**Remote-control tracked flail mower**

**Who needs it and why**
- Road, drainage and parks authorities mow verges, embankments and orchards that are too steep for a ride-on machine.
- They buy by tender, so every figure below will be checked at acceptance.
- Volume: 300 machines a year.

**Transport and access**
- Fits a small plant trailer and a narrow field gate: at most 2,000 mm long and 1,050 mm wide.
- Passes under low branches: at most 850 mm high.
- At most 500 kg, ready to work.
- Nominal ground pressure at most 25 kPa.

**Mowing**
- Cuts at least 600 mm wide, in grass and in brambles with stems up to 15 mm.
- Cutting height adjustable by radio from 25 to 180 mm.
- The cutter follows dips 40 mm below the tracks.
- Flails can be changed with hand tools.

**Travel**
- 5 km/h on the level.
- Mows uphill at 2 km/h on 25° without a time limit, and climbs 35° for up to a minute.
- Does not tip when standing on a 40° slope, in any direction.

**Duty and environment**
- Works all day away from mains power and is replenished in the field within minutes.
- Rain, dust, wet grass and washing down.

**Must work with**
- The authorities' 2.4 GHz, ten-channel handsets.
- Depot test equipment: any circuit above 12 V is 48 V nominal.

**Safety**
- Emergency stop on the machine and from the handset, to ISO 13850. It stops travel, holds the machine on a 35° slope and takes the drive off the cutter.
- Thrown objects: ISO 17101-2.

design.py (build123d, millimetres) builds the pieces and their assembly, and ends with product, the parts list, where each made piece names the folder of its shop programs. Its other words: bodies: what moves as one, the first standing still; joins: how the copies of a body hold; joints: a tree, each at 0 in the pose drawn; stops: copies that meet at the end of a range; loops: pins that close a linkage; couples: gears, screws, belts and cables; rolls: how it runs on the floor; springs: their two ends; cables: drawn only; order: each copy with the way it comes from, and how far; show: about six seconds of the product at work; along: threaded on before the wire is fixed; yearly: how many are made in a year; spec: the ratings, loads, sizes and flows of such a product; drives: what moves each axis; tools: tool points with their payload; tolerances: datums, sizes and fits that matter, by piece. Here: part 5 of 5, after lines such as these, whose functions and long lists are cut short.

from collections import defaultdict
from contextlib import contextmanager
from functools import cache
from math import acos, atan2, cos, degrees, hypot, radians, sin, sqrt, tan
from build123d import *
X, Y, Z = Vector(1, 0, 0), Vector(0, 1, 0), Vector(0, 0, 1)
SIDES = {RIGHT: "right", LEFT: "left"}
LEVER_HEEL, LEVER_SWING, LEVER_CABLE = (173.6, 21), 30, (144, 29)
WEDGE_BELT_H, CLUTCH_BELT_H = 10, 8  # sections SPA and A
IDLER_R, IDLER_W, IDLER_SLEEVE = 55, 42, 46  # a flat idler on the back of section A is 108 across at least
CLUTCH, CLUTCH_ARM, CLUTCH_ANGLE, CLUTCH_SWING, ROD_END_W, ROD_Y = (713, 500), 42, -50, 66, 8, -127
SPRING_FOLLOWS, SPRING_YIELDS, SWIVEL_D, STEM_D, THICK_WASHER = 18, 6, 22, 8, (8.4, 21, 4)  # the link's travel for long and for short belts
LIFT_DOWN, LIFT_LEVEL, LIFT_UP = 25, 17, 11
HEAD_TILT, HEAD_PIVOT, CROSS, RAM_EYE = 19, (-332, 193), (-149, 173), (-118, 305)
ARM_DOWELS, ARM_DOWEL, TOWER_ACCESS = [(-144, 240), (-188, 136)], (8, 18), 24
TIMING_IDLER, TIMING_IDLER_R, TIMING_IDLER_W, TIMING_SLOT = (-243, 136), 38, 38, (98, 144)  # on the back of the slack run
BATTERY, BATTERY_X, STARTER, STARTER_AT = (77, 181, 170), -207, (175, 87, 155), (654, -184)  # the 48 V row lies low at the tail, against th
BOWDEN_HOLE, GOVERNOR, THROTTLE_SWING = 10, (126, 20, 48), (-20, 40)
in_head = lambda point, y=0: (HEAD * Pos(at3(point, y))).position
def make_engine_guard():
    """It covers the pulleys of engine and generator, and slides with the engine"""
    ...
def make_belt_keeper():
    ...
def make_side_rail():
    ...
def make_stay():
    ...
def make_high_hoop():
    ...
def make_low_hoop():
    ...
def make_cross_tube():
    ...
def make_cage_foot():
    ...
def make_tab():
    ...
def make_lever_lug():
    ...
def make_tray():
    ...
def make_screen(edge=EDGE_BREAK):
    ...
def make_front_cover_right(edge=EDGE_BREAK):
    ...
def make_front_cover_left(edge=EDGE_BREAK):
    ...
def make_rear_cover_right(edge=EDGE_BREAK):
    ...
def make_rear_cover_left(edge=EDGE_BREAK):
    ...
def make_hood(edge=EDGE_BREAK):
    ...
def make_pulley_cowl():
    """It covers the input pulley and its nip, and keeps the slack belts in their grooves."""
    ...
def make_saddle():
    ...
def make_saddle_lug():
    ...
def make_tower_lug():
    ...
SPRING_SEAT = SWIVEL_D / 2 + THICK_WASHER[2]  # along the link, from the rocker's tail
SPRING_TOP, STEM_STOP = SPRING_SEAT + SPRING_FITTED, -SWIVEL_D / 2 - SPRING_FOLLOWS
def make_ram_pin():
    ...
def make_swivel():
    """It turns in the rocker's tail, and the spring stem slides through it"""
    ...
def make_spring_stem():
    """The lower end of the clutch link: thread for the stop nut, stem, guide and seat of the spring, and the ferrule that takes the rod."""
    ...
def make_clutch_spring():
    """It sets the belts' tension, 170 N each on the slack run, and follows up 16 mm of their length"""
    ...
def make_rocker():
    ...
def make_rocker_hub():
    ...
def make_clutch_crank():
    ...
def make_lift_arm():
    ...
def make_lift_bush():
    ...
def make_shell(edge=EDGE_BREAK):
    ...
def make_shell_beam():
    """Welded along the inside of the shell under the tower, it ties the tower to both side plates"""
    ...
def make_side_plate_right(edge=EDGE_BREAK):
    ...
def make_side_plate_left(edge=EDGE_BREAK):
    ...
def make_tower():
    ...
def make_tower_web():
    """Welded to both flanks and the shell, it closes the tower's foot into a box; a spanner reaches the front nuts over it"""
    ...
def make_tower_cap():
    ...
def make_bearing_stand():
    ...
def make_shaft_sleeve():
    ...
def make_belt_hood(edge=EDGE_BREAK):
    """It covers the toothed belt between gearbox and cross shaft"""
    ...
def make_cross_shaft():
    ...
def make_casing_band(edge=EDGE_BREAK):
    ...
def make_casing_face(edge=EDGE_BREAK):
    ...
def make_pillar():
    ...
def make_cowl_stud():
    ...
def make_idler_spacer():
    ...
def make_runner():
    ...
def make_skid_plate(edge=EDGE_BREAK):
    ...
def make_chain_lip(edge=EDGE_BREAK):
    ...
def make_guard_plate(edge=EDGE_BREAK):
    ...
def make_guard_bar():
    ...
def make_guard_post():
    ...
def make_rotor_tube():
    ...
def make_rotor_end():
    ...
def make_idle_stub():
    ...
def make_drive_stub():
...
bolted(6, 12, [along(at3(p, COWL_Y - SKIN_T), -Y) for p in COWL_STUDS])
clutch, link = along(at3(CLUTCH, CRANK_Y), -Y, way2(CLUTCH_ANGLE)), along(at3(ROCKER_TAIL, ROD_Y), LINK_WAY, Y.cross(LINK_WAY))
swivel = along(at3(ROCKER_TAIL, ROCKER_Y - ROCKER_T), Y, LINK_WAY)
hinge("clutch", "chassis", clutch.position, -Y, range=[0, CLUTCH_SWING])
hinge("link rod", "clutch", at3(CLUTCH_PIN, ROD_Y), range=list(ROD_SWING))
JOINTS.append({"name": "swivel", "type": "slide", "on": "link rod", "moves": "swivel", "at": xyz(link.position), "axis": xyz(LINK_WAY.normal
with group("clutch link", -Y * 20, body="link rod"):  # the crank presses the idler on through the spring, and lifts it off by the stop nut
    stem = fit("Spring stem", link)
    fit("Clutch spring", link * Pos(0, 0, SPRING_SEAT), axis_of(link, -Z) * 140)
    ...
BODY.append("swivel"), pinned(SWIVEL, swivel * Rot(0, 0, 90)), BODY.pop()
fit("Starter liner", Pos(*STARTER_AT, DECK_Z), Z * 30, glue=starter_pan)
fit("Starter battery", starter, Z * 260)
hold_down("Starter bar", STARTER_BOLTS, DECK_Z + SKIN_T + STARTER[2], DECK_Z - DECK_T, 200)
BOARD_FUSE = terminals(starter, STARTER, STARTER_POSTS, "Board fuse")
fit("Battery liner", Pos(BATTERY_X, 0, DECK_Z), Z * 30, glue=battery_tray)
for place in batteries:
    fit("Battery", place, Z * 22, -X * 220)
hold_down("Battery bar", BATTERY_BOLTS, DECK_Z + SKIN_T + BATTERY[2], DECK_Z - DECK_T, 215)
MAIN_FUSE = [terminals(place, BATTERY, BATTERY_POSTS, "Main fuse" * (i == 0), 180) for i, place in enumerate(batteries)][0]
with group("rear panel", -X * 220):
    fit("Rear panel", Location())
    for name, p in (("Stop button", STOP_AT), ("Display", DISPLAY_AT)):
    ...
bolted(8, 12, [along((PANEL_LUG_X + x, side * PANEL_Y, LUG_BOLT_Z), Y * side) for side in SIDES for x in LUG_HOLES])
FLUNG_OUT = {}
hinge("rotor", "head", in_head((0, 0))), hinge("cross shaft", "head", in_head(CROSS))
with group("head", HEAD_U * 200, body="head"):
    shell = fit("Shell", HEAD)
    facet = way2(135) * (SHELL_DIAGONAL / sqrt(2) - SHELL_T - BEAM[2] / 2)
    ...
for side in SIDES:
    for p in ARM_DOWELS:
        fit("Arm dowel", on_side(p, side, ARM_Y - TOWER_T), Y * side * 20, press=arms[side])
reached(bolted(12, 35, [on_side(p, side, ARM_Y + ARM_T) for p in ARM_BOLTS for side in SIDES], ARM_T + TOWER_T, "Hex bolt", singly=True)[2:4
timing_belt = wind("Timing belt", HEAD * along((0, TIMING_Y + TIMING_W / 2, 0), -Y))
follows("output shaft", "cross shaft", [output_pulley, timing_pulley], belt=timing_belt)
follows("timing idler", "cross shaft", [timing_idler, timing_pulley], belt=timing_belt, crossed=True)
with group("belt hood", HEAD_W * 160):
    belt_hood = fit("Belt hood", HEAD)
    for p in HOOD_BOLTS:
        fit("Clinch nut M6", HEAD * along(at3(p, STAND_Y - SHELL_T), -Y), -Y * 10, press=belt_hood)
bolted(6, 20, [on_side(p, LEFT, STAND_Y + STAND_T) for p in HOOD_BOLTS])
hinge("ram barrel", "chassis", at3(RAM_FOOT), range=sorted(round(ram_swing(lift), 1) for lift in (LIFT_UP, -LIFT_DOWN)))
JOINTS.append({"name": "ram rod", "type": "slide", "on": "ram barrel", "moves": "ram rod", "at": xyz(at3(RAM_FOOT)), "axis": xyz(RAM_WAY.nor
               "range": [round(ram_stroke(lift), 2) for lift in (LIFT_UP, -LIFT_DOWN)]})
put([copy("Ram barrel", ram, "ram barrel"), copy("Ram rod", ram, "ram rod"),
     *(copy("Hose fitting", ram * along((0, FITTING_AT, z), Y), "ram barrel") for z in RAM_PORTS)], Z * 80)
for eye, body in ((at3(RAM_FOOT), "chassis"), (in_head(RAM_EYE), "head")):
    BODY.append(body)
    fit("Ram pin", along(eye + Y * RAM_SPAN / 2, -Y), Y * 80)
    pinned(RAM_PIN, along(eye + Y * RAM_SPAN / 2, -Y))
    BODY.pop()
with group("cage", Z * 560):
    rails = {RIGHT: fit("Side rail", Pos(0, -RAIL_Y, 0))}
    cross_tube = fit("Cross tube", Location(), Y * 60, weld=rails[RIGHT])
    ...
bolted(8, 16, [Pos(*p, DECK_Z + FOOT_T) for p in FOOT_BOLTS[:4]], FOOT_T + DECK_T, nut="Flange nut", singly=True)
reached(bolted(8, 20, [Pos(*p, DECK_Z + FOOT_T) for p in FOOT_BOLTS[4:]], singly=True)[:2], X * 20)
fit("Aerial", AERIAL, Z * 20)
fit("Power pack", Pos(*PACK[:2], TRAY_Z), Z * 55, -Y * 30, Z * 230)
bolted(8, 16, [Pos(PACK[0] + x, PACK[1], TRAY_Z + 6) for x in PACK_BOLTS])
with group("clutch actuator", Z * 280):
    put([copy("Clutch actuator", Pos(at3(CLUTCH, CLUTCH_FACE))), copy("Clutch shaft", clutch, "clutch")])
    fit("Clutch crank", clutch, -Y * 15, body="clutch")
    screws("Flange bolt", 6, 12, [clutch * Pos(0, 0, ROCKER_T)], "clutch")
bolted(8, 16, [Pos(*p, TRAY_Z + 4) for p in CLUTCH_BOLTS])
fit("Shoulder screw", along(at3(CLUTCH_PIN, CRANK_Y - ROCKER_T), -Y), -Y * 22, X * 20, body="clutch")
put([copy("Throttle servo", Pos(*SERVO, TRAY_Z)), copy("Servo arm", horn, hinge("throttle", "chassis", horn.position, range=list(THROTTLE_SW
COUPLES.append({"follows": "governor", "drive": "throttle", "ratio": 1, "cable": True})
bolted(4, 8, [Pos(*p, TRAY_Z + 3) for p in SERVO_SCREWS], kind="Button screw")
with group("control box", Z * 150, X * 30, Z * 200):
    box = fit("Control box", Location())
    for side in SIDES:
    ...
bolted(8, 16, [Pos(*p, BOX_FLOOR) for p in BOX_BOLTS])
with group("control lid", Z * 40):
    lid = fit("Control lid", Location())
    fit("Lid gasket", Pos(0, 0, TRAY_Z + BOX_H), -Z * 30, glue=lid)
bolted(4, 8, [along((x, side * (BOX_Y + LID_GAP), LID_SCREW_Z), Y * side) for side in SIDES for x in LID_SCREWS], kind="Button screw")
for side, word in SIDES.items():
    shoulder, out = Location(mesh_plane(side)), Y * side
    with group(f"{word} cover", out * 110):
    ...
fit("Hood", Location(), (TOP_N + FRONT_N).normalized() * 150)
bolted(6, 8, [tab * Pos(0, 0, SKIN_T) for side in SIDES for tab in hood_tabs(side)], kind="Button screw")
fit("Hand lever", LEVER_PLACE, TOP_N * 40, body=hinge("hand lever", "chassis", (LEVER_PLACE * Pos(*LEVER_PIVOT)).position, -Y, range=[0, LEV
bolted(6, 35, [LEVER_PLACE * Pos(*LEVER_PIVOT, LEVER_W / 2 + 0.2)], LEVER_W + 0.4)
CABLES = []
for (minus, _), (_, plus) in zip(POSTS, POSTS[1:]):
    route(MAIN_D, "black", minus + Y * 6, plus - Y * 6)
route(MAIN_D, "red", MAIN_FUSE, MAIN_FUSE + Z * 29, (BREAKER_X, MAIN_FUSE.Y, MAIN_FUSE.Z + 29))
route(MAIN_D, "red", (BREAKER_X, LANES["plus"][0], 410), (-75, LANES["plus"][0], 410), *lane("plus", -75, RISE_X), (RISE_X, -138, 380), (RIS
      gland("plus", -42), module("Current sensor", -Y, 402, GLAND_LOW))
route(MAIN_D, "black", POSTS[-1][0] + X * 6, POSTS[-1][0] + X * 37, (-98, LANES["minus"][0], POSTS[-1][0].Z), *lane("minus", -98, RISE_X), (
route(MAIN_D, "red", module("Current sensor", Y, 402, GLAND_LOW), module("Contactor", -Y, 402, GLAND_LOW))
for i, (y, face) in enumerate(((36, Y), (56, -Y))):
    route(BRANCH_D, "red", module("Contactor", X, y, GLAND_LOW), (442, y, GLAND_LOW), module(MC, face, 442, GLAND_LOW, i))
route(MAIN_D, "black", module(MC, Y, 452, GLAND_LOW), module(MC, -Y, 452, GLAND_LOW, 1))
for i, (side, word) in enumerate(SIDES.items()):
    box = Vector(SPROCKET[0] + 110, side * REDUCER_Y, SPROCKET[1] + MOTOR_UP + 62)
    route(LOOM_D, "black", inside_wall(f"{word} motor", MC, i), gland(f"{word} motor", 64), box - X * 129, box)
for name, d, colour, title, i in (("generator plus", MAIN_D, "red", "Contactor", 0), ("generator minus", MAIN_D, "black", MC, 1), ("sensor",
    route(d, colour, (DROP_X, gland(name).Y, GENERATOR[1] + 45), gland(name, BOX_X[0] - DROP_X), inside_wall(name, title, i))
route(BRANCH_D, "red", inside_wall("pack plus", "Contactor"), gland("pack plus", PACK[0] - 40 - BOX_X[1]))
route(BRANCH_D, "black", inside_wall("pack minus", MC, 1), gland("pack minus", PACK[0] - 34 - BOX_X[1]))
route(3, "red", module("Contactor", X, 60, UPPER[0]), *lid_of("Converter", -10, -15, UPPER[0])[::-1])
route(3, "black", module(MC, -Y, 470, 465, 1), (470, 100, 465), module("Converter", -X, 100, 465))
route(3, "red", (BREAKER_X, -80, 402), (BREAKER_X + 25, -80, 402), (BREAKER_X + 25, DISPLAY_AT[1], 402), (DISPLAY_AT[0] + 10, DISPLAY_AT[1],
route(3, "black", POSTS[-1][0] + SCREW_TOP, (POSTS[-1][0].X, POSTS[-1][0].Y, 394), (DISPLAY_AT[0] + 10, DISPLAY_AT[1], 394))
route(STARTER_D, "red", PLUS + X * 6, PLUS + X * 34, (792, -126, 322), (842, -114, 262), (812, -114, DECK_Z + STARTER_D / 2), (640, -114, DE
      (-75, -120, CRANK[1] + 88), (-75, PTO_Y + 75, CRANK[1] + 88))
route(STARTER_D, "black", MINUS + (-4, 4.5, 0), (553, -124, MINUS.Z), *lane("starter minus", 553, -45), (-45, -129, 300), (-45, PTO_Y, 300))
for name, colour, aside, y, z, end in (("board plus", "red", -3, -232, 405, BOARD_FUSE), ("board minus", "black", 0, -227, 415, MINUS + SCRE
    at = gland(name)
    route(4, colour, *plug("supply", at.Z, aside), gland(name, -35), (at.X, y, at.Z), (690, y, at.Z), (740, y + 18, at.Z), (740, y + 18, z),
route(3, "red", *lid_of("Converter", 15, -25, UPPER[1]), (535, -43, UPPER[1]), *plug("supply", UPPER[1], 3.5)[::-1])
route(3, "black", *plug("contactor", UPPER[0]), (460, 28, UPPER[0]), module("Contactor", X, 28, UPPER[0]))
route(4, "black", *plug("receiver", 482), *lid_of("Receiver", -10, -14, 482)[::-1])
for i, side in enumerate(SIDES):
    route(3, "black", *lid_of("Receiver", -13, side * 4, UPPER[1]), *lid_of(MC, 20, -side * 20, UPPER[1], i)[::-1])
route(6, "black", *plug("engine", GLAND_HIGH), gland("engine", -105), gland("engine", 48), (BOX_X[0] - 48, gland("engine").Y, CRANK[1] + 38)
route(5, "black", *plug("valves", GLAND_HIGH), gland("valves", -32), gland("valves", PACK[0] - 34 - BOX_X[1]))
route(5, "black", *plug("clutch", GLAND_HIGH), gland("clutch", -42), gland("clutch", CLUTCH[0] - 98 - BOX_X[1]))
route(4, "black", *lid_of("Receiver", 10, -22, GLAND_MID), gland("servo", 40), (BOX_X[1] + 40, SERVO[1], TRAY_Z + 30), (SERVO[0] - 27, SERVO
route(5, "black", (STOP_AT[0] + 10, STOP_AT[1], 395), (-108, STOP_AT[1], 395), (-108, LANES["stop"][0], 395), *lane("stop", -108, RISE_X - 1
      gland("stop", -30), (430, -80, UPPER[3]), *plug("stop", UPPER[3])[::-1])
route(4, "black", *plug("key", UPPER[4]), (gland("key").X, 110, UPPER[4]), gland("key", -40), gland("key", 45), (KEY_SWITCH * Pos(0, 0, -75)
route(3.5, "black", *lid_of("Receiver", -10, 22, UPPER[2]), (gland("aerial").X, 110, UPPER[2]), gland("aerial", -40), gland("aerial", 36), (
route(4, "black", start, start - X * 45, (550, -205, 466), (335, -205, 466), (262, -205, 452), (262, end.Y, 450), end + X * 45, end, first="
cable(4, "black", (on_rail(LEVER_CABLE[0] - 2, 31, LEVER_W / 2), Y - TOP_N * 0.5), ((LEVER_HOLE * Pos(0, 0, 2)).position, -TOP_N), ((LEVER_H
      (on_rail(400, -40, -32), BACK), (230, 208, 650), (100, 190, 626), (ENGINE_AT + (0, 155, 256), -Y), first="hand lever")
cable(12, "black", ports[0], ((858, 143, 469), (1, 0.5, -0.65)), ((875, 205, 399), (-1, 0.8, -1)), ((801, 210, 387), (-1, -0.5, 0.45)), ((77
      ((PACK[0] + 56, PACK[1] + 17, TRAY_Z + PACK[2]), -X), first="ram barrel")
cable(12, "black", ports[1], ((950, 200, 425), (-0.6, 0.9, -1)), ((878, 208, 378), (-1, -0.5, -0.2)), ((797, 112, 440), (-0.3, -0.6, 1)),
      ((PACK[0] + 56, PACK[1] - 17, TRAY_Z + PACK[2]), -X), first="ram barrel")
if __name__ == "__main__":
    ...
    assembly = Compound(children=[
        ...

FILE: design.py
        *[at * piece for piece in [make_cowl_stud()] for at in PLACES["Cowl stud"]],  # Cowl stud
        *[at * piece for piece in [make_seal_cap()] for at in PLACES["Seal cap"]],  # Seal cap
        *[at * piece for piece in [make_oil_plug()] for at in PLACES["Drain plug"]],  # Drain plug
        *[at * piece for piece in [make_hex_bolt(8, 120)] for at in PLACES["Hex bolt M8x120"]],  # Hex bolt M8x120

        *[at * piece for piece in [make_flange_nut(8)] for at in PLACES["Flange nut M8"]],  # Flange nut M8
        *[at * piece for piece in [make_lift_arm()] for at in PLACES["Lift arm"]],  # Lift arm
        *[at * piece for piece in [make_lift_bush()] for at in PLACES["Lift bush"]],  # Lift bush
        *[at * piece for piece in [make_saddle()] for at in PLACES["Saddle"]],  # Saddle
        *[at * piece for piece in [make_saddle_lug()] for at in PLACES["Saddle lug"]],  # Saddle lug
        *[at * piece for piece in [make_pulley(*PULLEYS["Input pulley"][:4])] for at in PLACES["Input pulley"]],  # Input pulley
        *[at * piece for piece in [make_timing_pulley(0)] for at in PLACES["Plain timing pulley"]],  # Plain timing pulley
        *[at * piece for piece in [make_rocker()] for at in PLACES["Rocker"]],  # Rocker
        *[at * piece for piece in [make_rocker_hub()] for at in PLACES["Rocker hub"]],  # Rocker hub
        *[at * piece for piece in [make_idler_sleeve()] for at in PLACES["Idler sleeve"]],  # Idler sleeve
        *[at * piece for piece in [make_idler_roller(IDLER_R, IDLER_W)] for at in PLACES["Idler roller"]],  # Idler roller
        *[at * piece for piece in [make_flange_bolt(10, 70)] for at in PLACES["Flange bolt M10x70"]],  # Flange bolt M10x70
        *[at * piece for piece in [make_nut(10)] for at in PLACES["Lock nut M10"]],  # Lock nut M10
        *[at * piece for piece in [make_clip()] for at in PLACES["E-clip"]],  # E-clip
        *[at * piece for piece in [make_flange_bolt(10, 30)] for at in PLACES["Flange bolt M10x30"]],  # Flange bolt M10x30
        *[at * piece for piece in [make_v_belt(DRIVE_BELT, CLUTCH_BELT_H)] for at in PLACES["Drive belt"]],  # Drive belt
        *[at * piece for piece in [make_engine_guard()] for at in PLACES["Engine guard"]],  # Engine guard
        *[at * piece for piece in [make_belt_keeper()] for at in PLACES["Belt keeper"]],  # Belt keeper
        *[at * piece for piece in [make_hex_bolt(8, 90)] for at in PLACES["Hex bolt M8x90"]],  # Hex bolt M8x90
        *[at * piece for piece in [make_flange_bolt(8, 12)] for at in PLACES["Flange bolt M8x12"]],  # Flange bolt M8x12
        *[at * piece for piece in [make_pulley_cowl()] for at in PLACES["Pulley cowl"]],  # Pulley cowl
        *[at * piece for piece in [make_flange_bolt(6, 12)] for at in PLACES["Flange bolt M6x12"]],  # Flange bolt M6x12
        *[at * piece for piece in [make_spring_stem()] for at in PLACES["Spring stem"]],  # Spring stem
        *[at * piece for piece in [make_clutch_spring()] for at in PLACES["Clutch spring"]],  # Clutch spring
        *[at * piece for piece in [make_swivel()] for at in PLACES["Swivel"]],  # Swivel
        *[at * piece for piece in [make_ring(6.4, 12, 1.6)] for at in PLACES["Washer M6"]],  # Washer M6
        *[at * piece for piece in [make_link_rod()] for at in PLACES["Link rod"]],  # Link rod
        *[at * piece for piece in [make_liner(*STARTER[:2])] for at in PLACES["Starter liner"]],  # Starter liner
        *[at * piece for piece in [make_battery(STARTER, STARTER_POSTS)] for at in PLACES["Starter battery"]],  # Starter battery
        *[at * piece for piece in [make_threaded_rod(6, 200)] for at in PLACES["Threaded rod M6x200"]],  # Threaded rod M6x200
        *[at * piece for piece in [make_starter_bar()] for at in PLACES["Starter bar"]],  # Starter bar
        *[at * piece for piece in [make_terminal_fuse()] for at in PLACES["Board fuse"]],  # Board fuse
        *[at * piece for piece in [make_button_screw(5, 10)] for at in PLACES["Button screw M5x10"]],  # Button screw M5x10
        *[at * piece for piece in [make_liner(BATTERY[1], 4 * BATTERY[0])] for at in PLACES["Battery liner"]],  # Battery liner
        *[at * piece for piece in [make_battery(BATTERY, BATTERY_POSTS)] for at in PLACES["Battery"]],  # Battery
        *[at * piece for piece in [make_threaded_rod(6, 215)] for at in PLACES["Threaded rod M6x215"]],  # Threaded rod M6x215
        *[at * piece for piece in [make_battery_bar()] for at in PLACES["Battery bar"]],  # Battery bar
        *[at * piece for piece in [make_terminal_fuse()] for at in PLACES["Main fuse"]],  # Main fuse
        *[at * piece for piece in [make_rear_panel()] for at in PLACES["Rear panel"]],  # Rear panel
        *[at * piece for piece in [make_stop_button()] for at in PLACES["Stop button"]],  # Stop button
        *[at * piece for piece in [make_panel_nut(22)] for at in PLACES["Panel nut M22"]],  # Panel nut M22
        *[at * piece for piece in [make_display()] for at in PLACES["Display"]],  # Display
        *[at * piece for piece in [make_breaker()] for at in PLACES["Breaker"]],  # Breaker
        *[at * piece for piece in [make_button_screw(5, 16)] for at in PLACES["Button screw M5x16"]],  # Button screw M5x16
        *[at * piece for piece in [make_nut(5)] for at in PLACES["Lock nut M5"]],  # Lock nut M5
        *[at * piece for piece in [make_shell()] for at in PLACES["Shell"]],  # Shell
        *[at * piece for piece in [make_shell_beam()] for at in PLACES["Shell beam"]],  # Shell beam
        *[at * piece for piece in [make_side_plate_right()] for at in PLACES["Side plate right"]],  # Side plate right
        *[at * piece for piece in [make_side_plate_left()] for at in PLACES["Side plate left"]],  # Side plate left
        *[at * piece for piece in [make_tower()] for at in PLACES["Tower"]],  # Tower
        *[at * piece for piece in [make_tower_web()] for at in PLACES["Tower web"]],  # Tower web
        *[at * piece for piece in [make_tower_cap()] for at in PLACES["Tower cap"]],  # Tower cap
        *[at * piece for piece in [make_tower_lug()] for at in PLACES["Tower lug"]],  # Tower lug
        *[at * piece for piece in [make_bearing_stand()] for at in PLACES["Bearing stand"]],  # Bearing stand
        *[at * piece for piece in [make_shaft_sleeve()] for at in PLACES["Shaft sleeve"]],  # Shaft sleeve
        *[at * piece for piece in [make_pillar()] for at in PLACES["Pillar"]],  # Pillar
        *[at * piece for piece in [make_rotor_tube()] for at in PLACES["Rotor tube"]],  # Rotor tube
        *[at * piece for piece in [make_rotor_end()] for at in PLACES["Rotor end"]],  # Rotor end
        *[at * piece for piece in [make_idle_stub()] for at in PLACES["Idle stub"]],  # Idle stub
        *[at * piece for piece in [make_drive_stub()] for at in PLACES["Drive stub"]],  # Drive stub
        *[at * piece for piece in [make_flail_lug()] for at in PLACES["Flail lug"]],  # Flail lug
        *[at * piece for piece in [make_balance_weight()] for at in PLACES["Balance weight"]],  # Balance weight
        *[at * piece for piece in [make_flail_bush()] for at in PLACES["Flail bush"]],  # Flail bush
        *[at * piece for piece in [make_flail_blade()] for at in PLACES["Flail blade"]],  # Flail blade
        *[at * piece for piece in [make_flange_bolt(10, 35)] for at in PLACES["Flange bolt M10x35"]],  # Flange bolt M10x35
        *[at * piece for piece in [make_hex_bolt(10, 30)] for at in PLACES["Hex bolt M10x30"]],  # Hex bolt M10x30
        *[at * piece for piece in [make_flange_nut(10)] for at in PLACES["Flange nut M10"]],  # Flange nut M10
        *[at * piece for piece in [make_bearing_cap()] for at in PLACES["Bearing cap"]],  # Bearing cap
        *[at * piece for piece in [make_nipple_cap()] for at in PLACES["Nipple cap"]],  # Nipple cap
        *[at * piece for piece in [make_ring(10.5, 20, 2)] for at in PLACES["Washer M10"]],  # Washer M10
        *[at * piece for piece in [make_hex_bolt(10, 25)] for at in PLACES["Hex bolt M10x25"]],  # Hex bolt M10x25
        *[at * piece for piece in [make_cross_shaft()] for at in PLACES["Cross shaft"]],  # Cross shaft
        *[at * piece for piece in [make_timing_pulley(4)] for at in PLACES["Timing pulley"]],  # Timing pulley
        *[at * piece for piece in [make_pulley(*PULLEYS["Side pulley"][:4])] for at in PLACES["Side pulley"]],  # Side pulley
        *[at * piece for piece in [make_v_belt(ROTOR_BELT, WEDGE_BELT_H)] for at in PLACES["Rotor belt"]],  # Rotor belt
        *[at * piece for piece in [make_idler_spacer()] for at in PLACES["Idler spacer"]],  # Idler spacer
        *[at * piece for piece in [make_idler_sleeve()] for at in PLACES["Side idler sleeve"]],  # Side idler sleeve
        *[at * piece for piece in [make_idler_pulley()] for at in PLACES["Side idler"]],  # Side idler
        *[at * piece for piece in [make_flange_bolt(10, 110)] for at in PLACES["Flange bolt M10x110"]],  # Flange bolt M10x110
        *[at * piece for piece in [make_idler_sleeve()] for at in PLACES["Timing idler sleeve"]],  # Timing idler sleeve
        *[at * piece for piece in [make_idler_roller(TIMING_IDLER_R, TIMING_IDLER_W)] for at in PLACES["Timing idler"]],  # Timing idler
        *[at * piece for piece in [make_flange_bolt(10, 75)] for at in PLACES["Flange bolt M10x75"]],  # Flange bolt M10x75
        *[at * piece for piece in [make_skid_plate()] for at in PLACES["Skid plate"]],  # Skid plate
        *[at * piece for piece in [make_runner()] for at in PLACES["Runner"]],  # Runner
        *[at * piece for piece in [make_chain_lip()] for at in PLACES["Chain lip"]],  # Chain lip
        *[at * piece for piece in [make_chain()] for at in PLACES["Chain"]],  # Chain
        *[at * piece for piece in [make_flange_bolt(6, 16)] for at in PLACES["Flange bolt M6x16"]],  # Flange bolt M6x16
        *[at * piece for piece in [make_guard_plate()] for at in PLACES["Guard plate"]],  # Guard plate
        *[at * piece for piece in [make_guard_bar()] for at in PLACES["Guard bar"]],  # Guard bar
        *[at * piece for piece in [make_guard_post()] for at in PLACES["Guard post"]],  # Guard post
        *[at * piece for piece in [make_casing_face()] for at in PLACES["Casing face"]],  # Casing face
        *[at * piece for piece in [make_casing_band()] for at in PLACES["Casing band"]],  # Casing band
        *[at * piece for piece in [make_dowel(*ARM_DOWEL)] for at in PLACES["Arm dowel"]],  # Arm dowel
        *[at * piece for piece in [make_hex_bolt(12, 35)] for at in PLACES["Hex bolt M12x35"]],  # Hex bolt M12x35
        *[at * piece for piece in [make_nut(12)] for at in PLACES["Lock nut M12"]],  # Lock nut M12
        *[at * piece for piece in [make_timing_belt()] for at in PLACES["Timing belt"]],  # Timing belt
        *[at * piece for piece in [make_belt_hood()] for at in PLACES["Belt hood"]],  # Belt hood
        *[at * piece for piece in [make_clinch_nut(6)] for at in PLACES["Clinch nut M6"]],  # Clinch nut M6
        *[at * piece for piece in [make_flange_bolt(6, 20)] for at in PLACES["Flange bolt M6x20"]],  # Flange bolt M6x20
        *[at * piece for piece in [make_ram_barrel()] for at in PLACES["Ram barrel"]],  # Ram barrel
        *[at * piece for piece in [make_ram_rod()] for at in PLACES["Ram rod"]],  # Ram rod
        *[at * piece for piece in [make_hose_fitting()] for at in PLACES["Hose fitting"]],  # Hose fitting
        *[at * piece for piece in [make_ram_pin()] for at in PLACES["Ram pin"]],  # Ram pin
        *[at * piece for piece in [make_side_rail()] for at in PLACES["Side rail"]],  # Side rail
        *[at * piece for piece in [make_cross_tube()] for at in PLACES["Cross tube"]],  # Cross tube
        *[at * piece for piece in [make_high_hoop()] for at in PLACES["High hoop"]],  # High hoop
        *[at * piece for piece in [make_low_hoop()] for at in PLACES["Low hoop"]],  # Low hoop
        *[at * piece for piece in [make_stay()] for at in PLACES["Stay"]],  # Stay
        *[at * piece for piece in [make_tray()] for at in PLACES["Tray"]],  # Tray
        *[at * piece for piece in [make_weld_nut()] for at in PLACES["Weld nut"]],  # Weld nut
        *[at * piece for piece in [make_cage_foot()] for at in PLACES["Cage foot"]],  # Cage foot
        *[at * piece for piece in [make_tab()] for at in PLACES["Tab"]],  # Tab
        *[at * piece for piece in [make_screen()] for at in PLACES["Screen"]],  # Screen
        *[at * piece for piece in [make_screen_mesh()] for at in PLACES["Screen mesh"]],  # Screen mesh
        *[at * piece for piece in [make_lever_lug()] for at in PLACES["Lever lug"]],  # Lever lug
        *[at * piece for piece in [make_aerial()] for at in PLACES["Aerial"]],  # Aerial
        *[at * piece for piece in [make_power_pack()] for at in PLACES["Power pack"]],  # Power pack
        *[at * piece for piece in [make_clutch_actuator()] for at in PLACES["Clutch actuator"]],  # Clutch actuator
        *[at * piece for piece in [make_clutch_shaft()] for at in PLACES["Clutch shaft"]],  # Clutch shaft
        *[at * piece for piece in [make_clutch_crank()] for at in PLACES["Clutch crank"]],  # Clutch crank
        *[at * piece for piece in [make_shoulder_screw()] for at in PLACES["Shoulder screw"]],  # Shoulder screw
        *[at * piece for piece in [make_servo()] for at in PLACES["Throttle servo"]],  # Throttle servo
        *[at * piece for piece in [make_servo_arm()] for at in PLACES["Servo arm"]],  # Servo arm
        *[at * piece for piece in [make_button_screw(4, 8)] for at in PLACES["Button screw M4x8"]],  # Button screw M4x8
        *[at * piece for piece in [make_control_box()] for at in PLACES["Control box"]],  # Control box
        *[at * piece for piece in [make_clinch_nut(4)] for at in PLACES["Clinch nut M4"]],  # Clinch nut M4
        *[at * piece for piece in [make_standoff()] for at in PLACES["Standoff"]],  # Standoff
        *[at * piece for piece in [make_stud()] for at in PLACES["Stud"]],  # Stud
        *[at * piece for piece in [make_interlock_board()] for at in PLACES["Interlock board"]],  # Interlock board
        *[at * piece for piece in [make_button_screw(3, 6)] for at in PLACES["Button screw M3x6"]],  # Button screw M3x6
        *[at * piece for piece in [make_module("Motor controller")] for at in PLACES["Motor controller"]],  # Motor controller
        *[at * piece for piece in [make_module("Current sensor")] for at in PLACES["Current sensor"]],  # Current sensor
        *[at * piece for piece in [make_module("Contactor")] for at in PLACES["Contactor"]],  # Contactor
        *[at * piece for piece in [make_module("Converter")] for at in PLACES["Converter"]],  # Converter
        *[at * piece for piece in [make_module("Receiver")] for at in PLACES["Receiver"]],  # Receiver
        *[at * piece for piece in [make_nut(4)] for at in PLACES["Lock nut M4"]],  # Lock nut M4
        *[at * piece for piece in [make_gland(16)] for at in PLACES["Gland M16"]],  # Gland M16
        *[at * piece for piece in [make_panel_nut(16, 22)] for at in PLACES["Gland nut M16"]],  # Gland nut M16
        *[at * piece for piece in [make_gland(12)] for at in PLACES["Gland M12"]],  # Gland M12
        *[at * piece for piece in [make_panel_nut(12, 17)] for at in PLACES["Gland nut M12"]],  # Gland nut M12
        *[at * piece for piece in [make_control_lid()] for at in PLACES["Control lid"]],  # Control lid
        *[at * piece for piece in [make_lid_gasket()] for at in PLACES["Lid gasket"]],  # Lid gasket
        *[at * piece for piece in [make_front_cover_right()] for at in PLACES["Front cover right"]],  # Front cover right
        *[at * piece for piece in [make_rear_cover_right()] for at in PLACES["Rear cover right"]],  # Rear cover right
        *[at * piece for piece in [make_cover_mesh()] for at in PLACES["Cover mesh"]],  # Cover mesh
        *[at * piece for piece in [make_button_screw(6, 8)] for at in PLACES["Button screw M6x8"]],  # Button screw M6x8
        *[at * piece for piece in [make_front_cover_left()] for at in PLACES["Front cover left"]],  # Front cover left
        *[at * piece for piece in [make_rear_cover_left()] for at in PLACES["Rear cover left"]],  # Rear cover left
        *[at * piece for piece in [make_grommet(BOWDEN_HOLE)] for at in PLACES["Small grommet"]],  # Small grommet
        *[at * piece for piece in [make_key_switch()] for at in PLACES["Key switch"]],  # Key switch
        *[at * piece for piece in [make_panel_nut(12)] for at in PLACES["Panel nut M12"]],  # Panel nut M12
        *[at * piece for piece in [make_hood()] for at in PLACES["Hood"]],  # Hood
        *[at * piece for piece in [make_hand_lever()] for at in PLACES["Hand lever"]],  # Hand lever
        *[at * piece for piece in [make_flange_bolt(6, 35)] for at in PLACES["Flange bolt M6x35"]],  # Flange bolt M6x35
    ])

product = {
    "name": "Remote-control tracked flail mower",
    "yearly": 300,
    "pieces": {name: PIECES[name] for name in PLACES},
    "bodies": BODIES,
    "joins": JOINS,
    "tolerances": {"together": [["Lift arm", "Tower"]]},  # the dowel holes are reamed through both, bolted up; a head keeps its two arms
    "joints": JOINTS,
    "stops": [{"joint": "hand lever", "at": at, "between": ["Hand lever-1", "Side rail-2"]} for at in (0, LEVER_SWING)] + [
        {"joint": "swivel", "at": -SPRING_FOLLOWS, "between": ["Swivel-1", stop_washer]}, {"joint": "swivel", "at": SPRING_YIELDS, "between": [spring_seat, stem]}],
    "loops": [{"between": ["ram rod", "head"], "at": xyz(in_head(RAM_EYE)), "axis": xyz(Y)},
              {"between": ["swivel", "rocker"], "at": xyz(swivel.position), "axis": xyz(Y)}],
    "springs": [{"copy": "Clutch spring-1", "from": ["swivel", xyz((link * Pos(0, 0, SPRING_SEAT)).position)], "to": ["link rod", xyz((link * Pos(0, 0, SPRING_TOP)).position)]}],
    "couples": COUPLES,
    "rolls": {"along": [1, 0, 0], "wheels": [[f"{word} wheel {n}", f"Track wheel-{4 * i + n}"] for i, word in enumerate(SIDES.values()) for n in (1, 4)], "driven_by": "right wheel 1"},
    # Track motors: 6.4 N m up to 1500 rpm and 1 kW from there to 3600, twice the torque for a minute, through 20:1 at 94 %. Lift: 100 bar on the rod's side, at the shortest lever.
    # Lift and clutch have no brake: pilot checks hold the one until the float valve opens, and a self-locking worm the other
    "drives": [*({"joint": f"{word} sprocket", "by": [f"Gearmotor {word}-1", f"Gearmotor output-{i}"], "rated": 120, "peak": 240, "speed": 1080, "brake": True}
                 for i, word in enumerate(SIDES.values(), 1)),
               {"joint": "head", "by": ["Ram barrel-1", "Ram rod-1"], "rated": 1180, "peak": 1180, "speed": 5, "brake": True},
               {"joint": "rotor", "by": ["Engine-1", "Crankshaft-1"], "rated": 20, "peak": 22, "speed": 21600},
               {"joint": "clutch", "by": ["Clutch actuator-1", "Clutch shaft-1"], "rated": 15, "peak": 20, "speed": 30, "brake": True},
               {"joint": "throttle", "by": ["Throttle servo-1", "Servo arm-1"], "rated": 1.5, "peak": 3, "speed": 200}],
    "tools": [{"on": "Rotor tube-1", "at": xyz(in_head((0, 0))), "payload_kg": 0}],

    # 48 V rail, 75 A and 125 A at peak: four batteries in series (cables 1 to 3) behind the 150 A main fuse, the 125 A breaker on the rear panel, the current sensor and the contactor (4 to 7).
    #   The generator feeds the rail with up to 80 A (13, 14); its regulator reads the current sensor (15) and holds what goes into the batteries to 6 A.
    #   Track motors, 25 A rated and 50 A peak, with their Hall sensors and spring brakes: a 50 A controller each, fed by 8 to 10; motor looms 11 (right) and 12 (left).
    #   Lift pump, 20 A: from the contactor by 16 and 17, through its start relay. Converter, 3 A: by 18 and 19. Voltmeter: from behind the breaker, by 20 and 21.
    # 12 V rail, 200 A for the starter (22, 23) and 7 A for the interlock board (24, 25), fused with 15 A at the post and 10 A on the board: starter battery, topped up with 8 A at most by the converter (26).
    #   Key switch: board J8, by 36; all else on the board lies behind it. Throttle servo: the receiver's servo rail, fused on the board, by 34.
    #   Clutch actuator: J7, by 33. ENGAGE is fed from the SAFE rail, and the starter relay through the contact that closes only at the released end.
    # SAFE rail, 12 V 4 A: from the 12 V rail through the stop button (J6, by 35). Pressing it drops the contactor, so that the brakes close, releases the clutch and stops the engine.
    #   Contactor coil: J3, by 27. Fuel solenoid, starter relay and oil switch: J2, by 31. Valves for up, down and float, and the pump's start relay: J5, by 32.
    # 5 V rail, 0.3 A: the board's regulator. Receiver: J4, by 28, with its aerial by 37 and the speed signals to the controllers by 29 and 30.
    # The engine's fan is its flywheel. 38 and 39 are Bowden cables, 40 and 41 the hoses of the lift.
    "cables": CABLES,
    "order": ORDER,
    "show": [{"move": {"throttle": 40, "head": LIFT_UP, "clutch": CLUTCH_SWING}, "seconds": 0.8},
             {"move": {"clutch": 0, "rotor": -360, "head": 1 - LIFT_LEVEL, **FLUNG_OUT}, "seconds": 1.2},
             {"move": {"rotor": -2880, "right sprocket": 720, "left sprocket": 720}, "seconds": 3.1, "steady": True},
             {"move": {"rotor": -3240, "head": 0, "throttle": 0}, "seconds": 0.9}],
    "spec": {"grams": 450000, "size": [1780, 920, 710], "volts": 48},
}
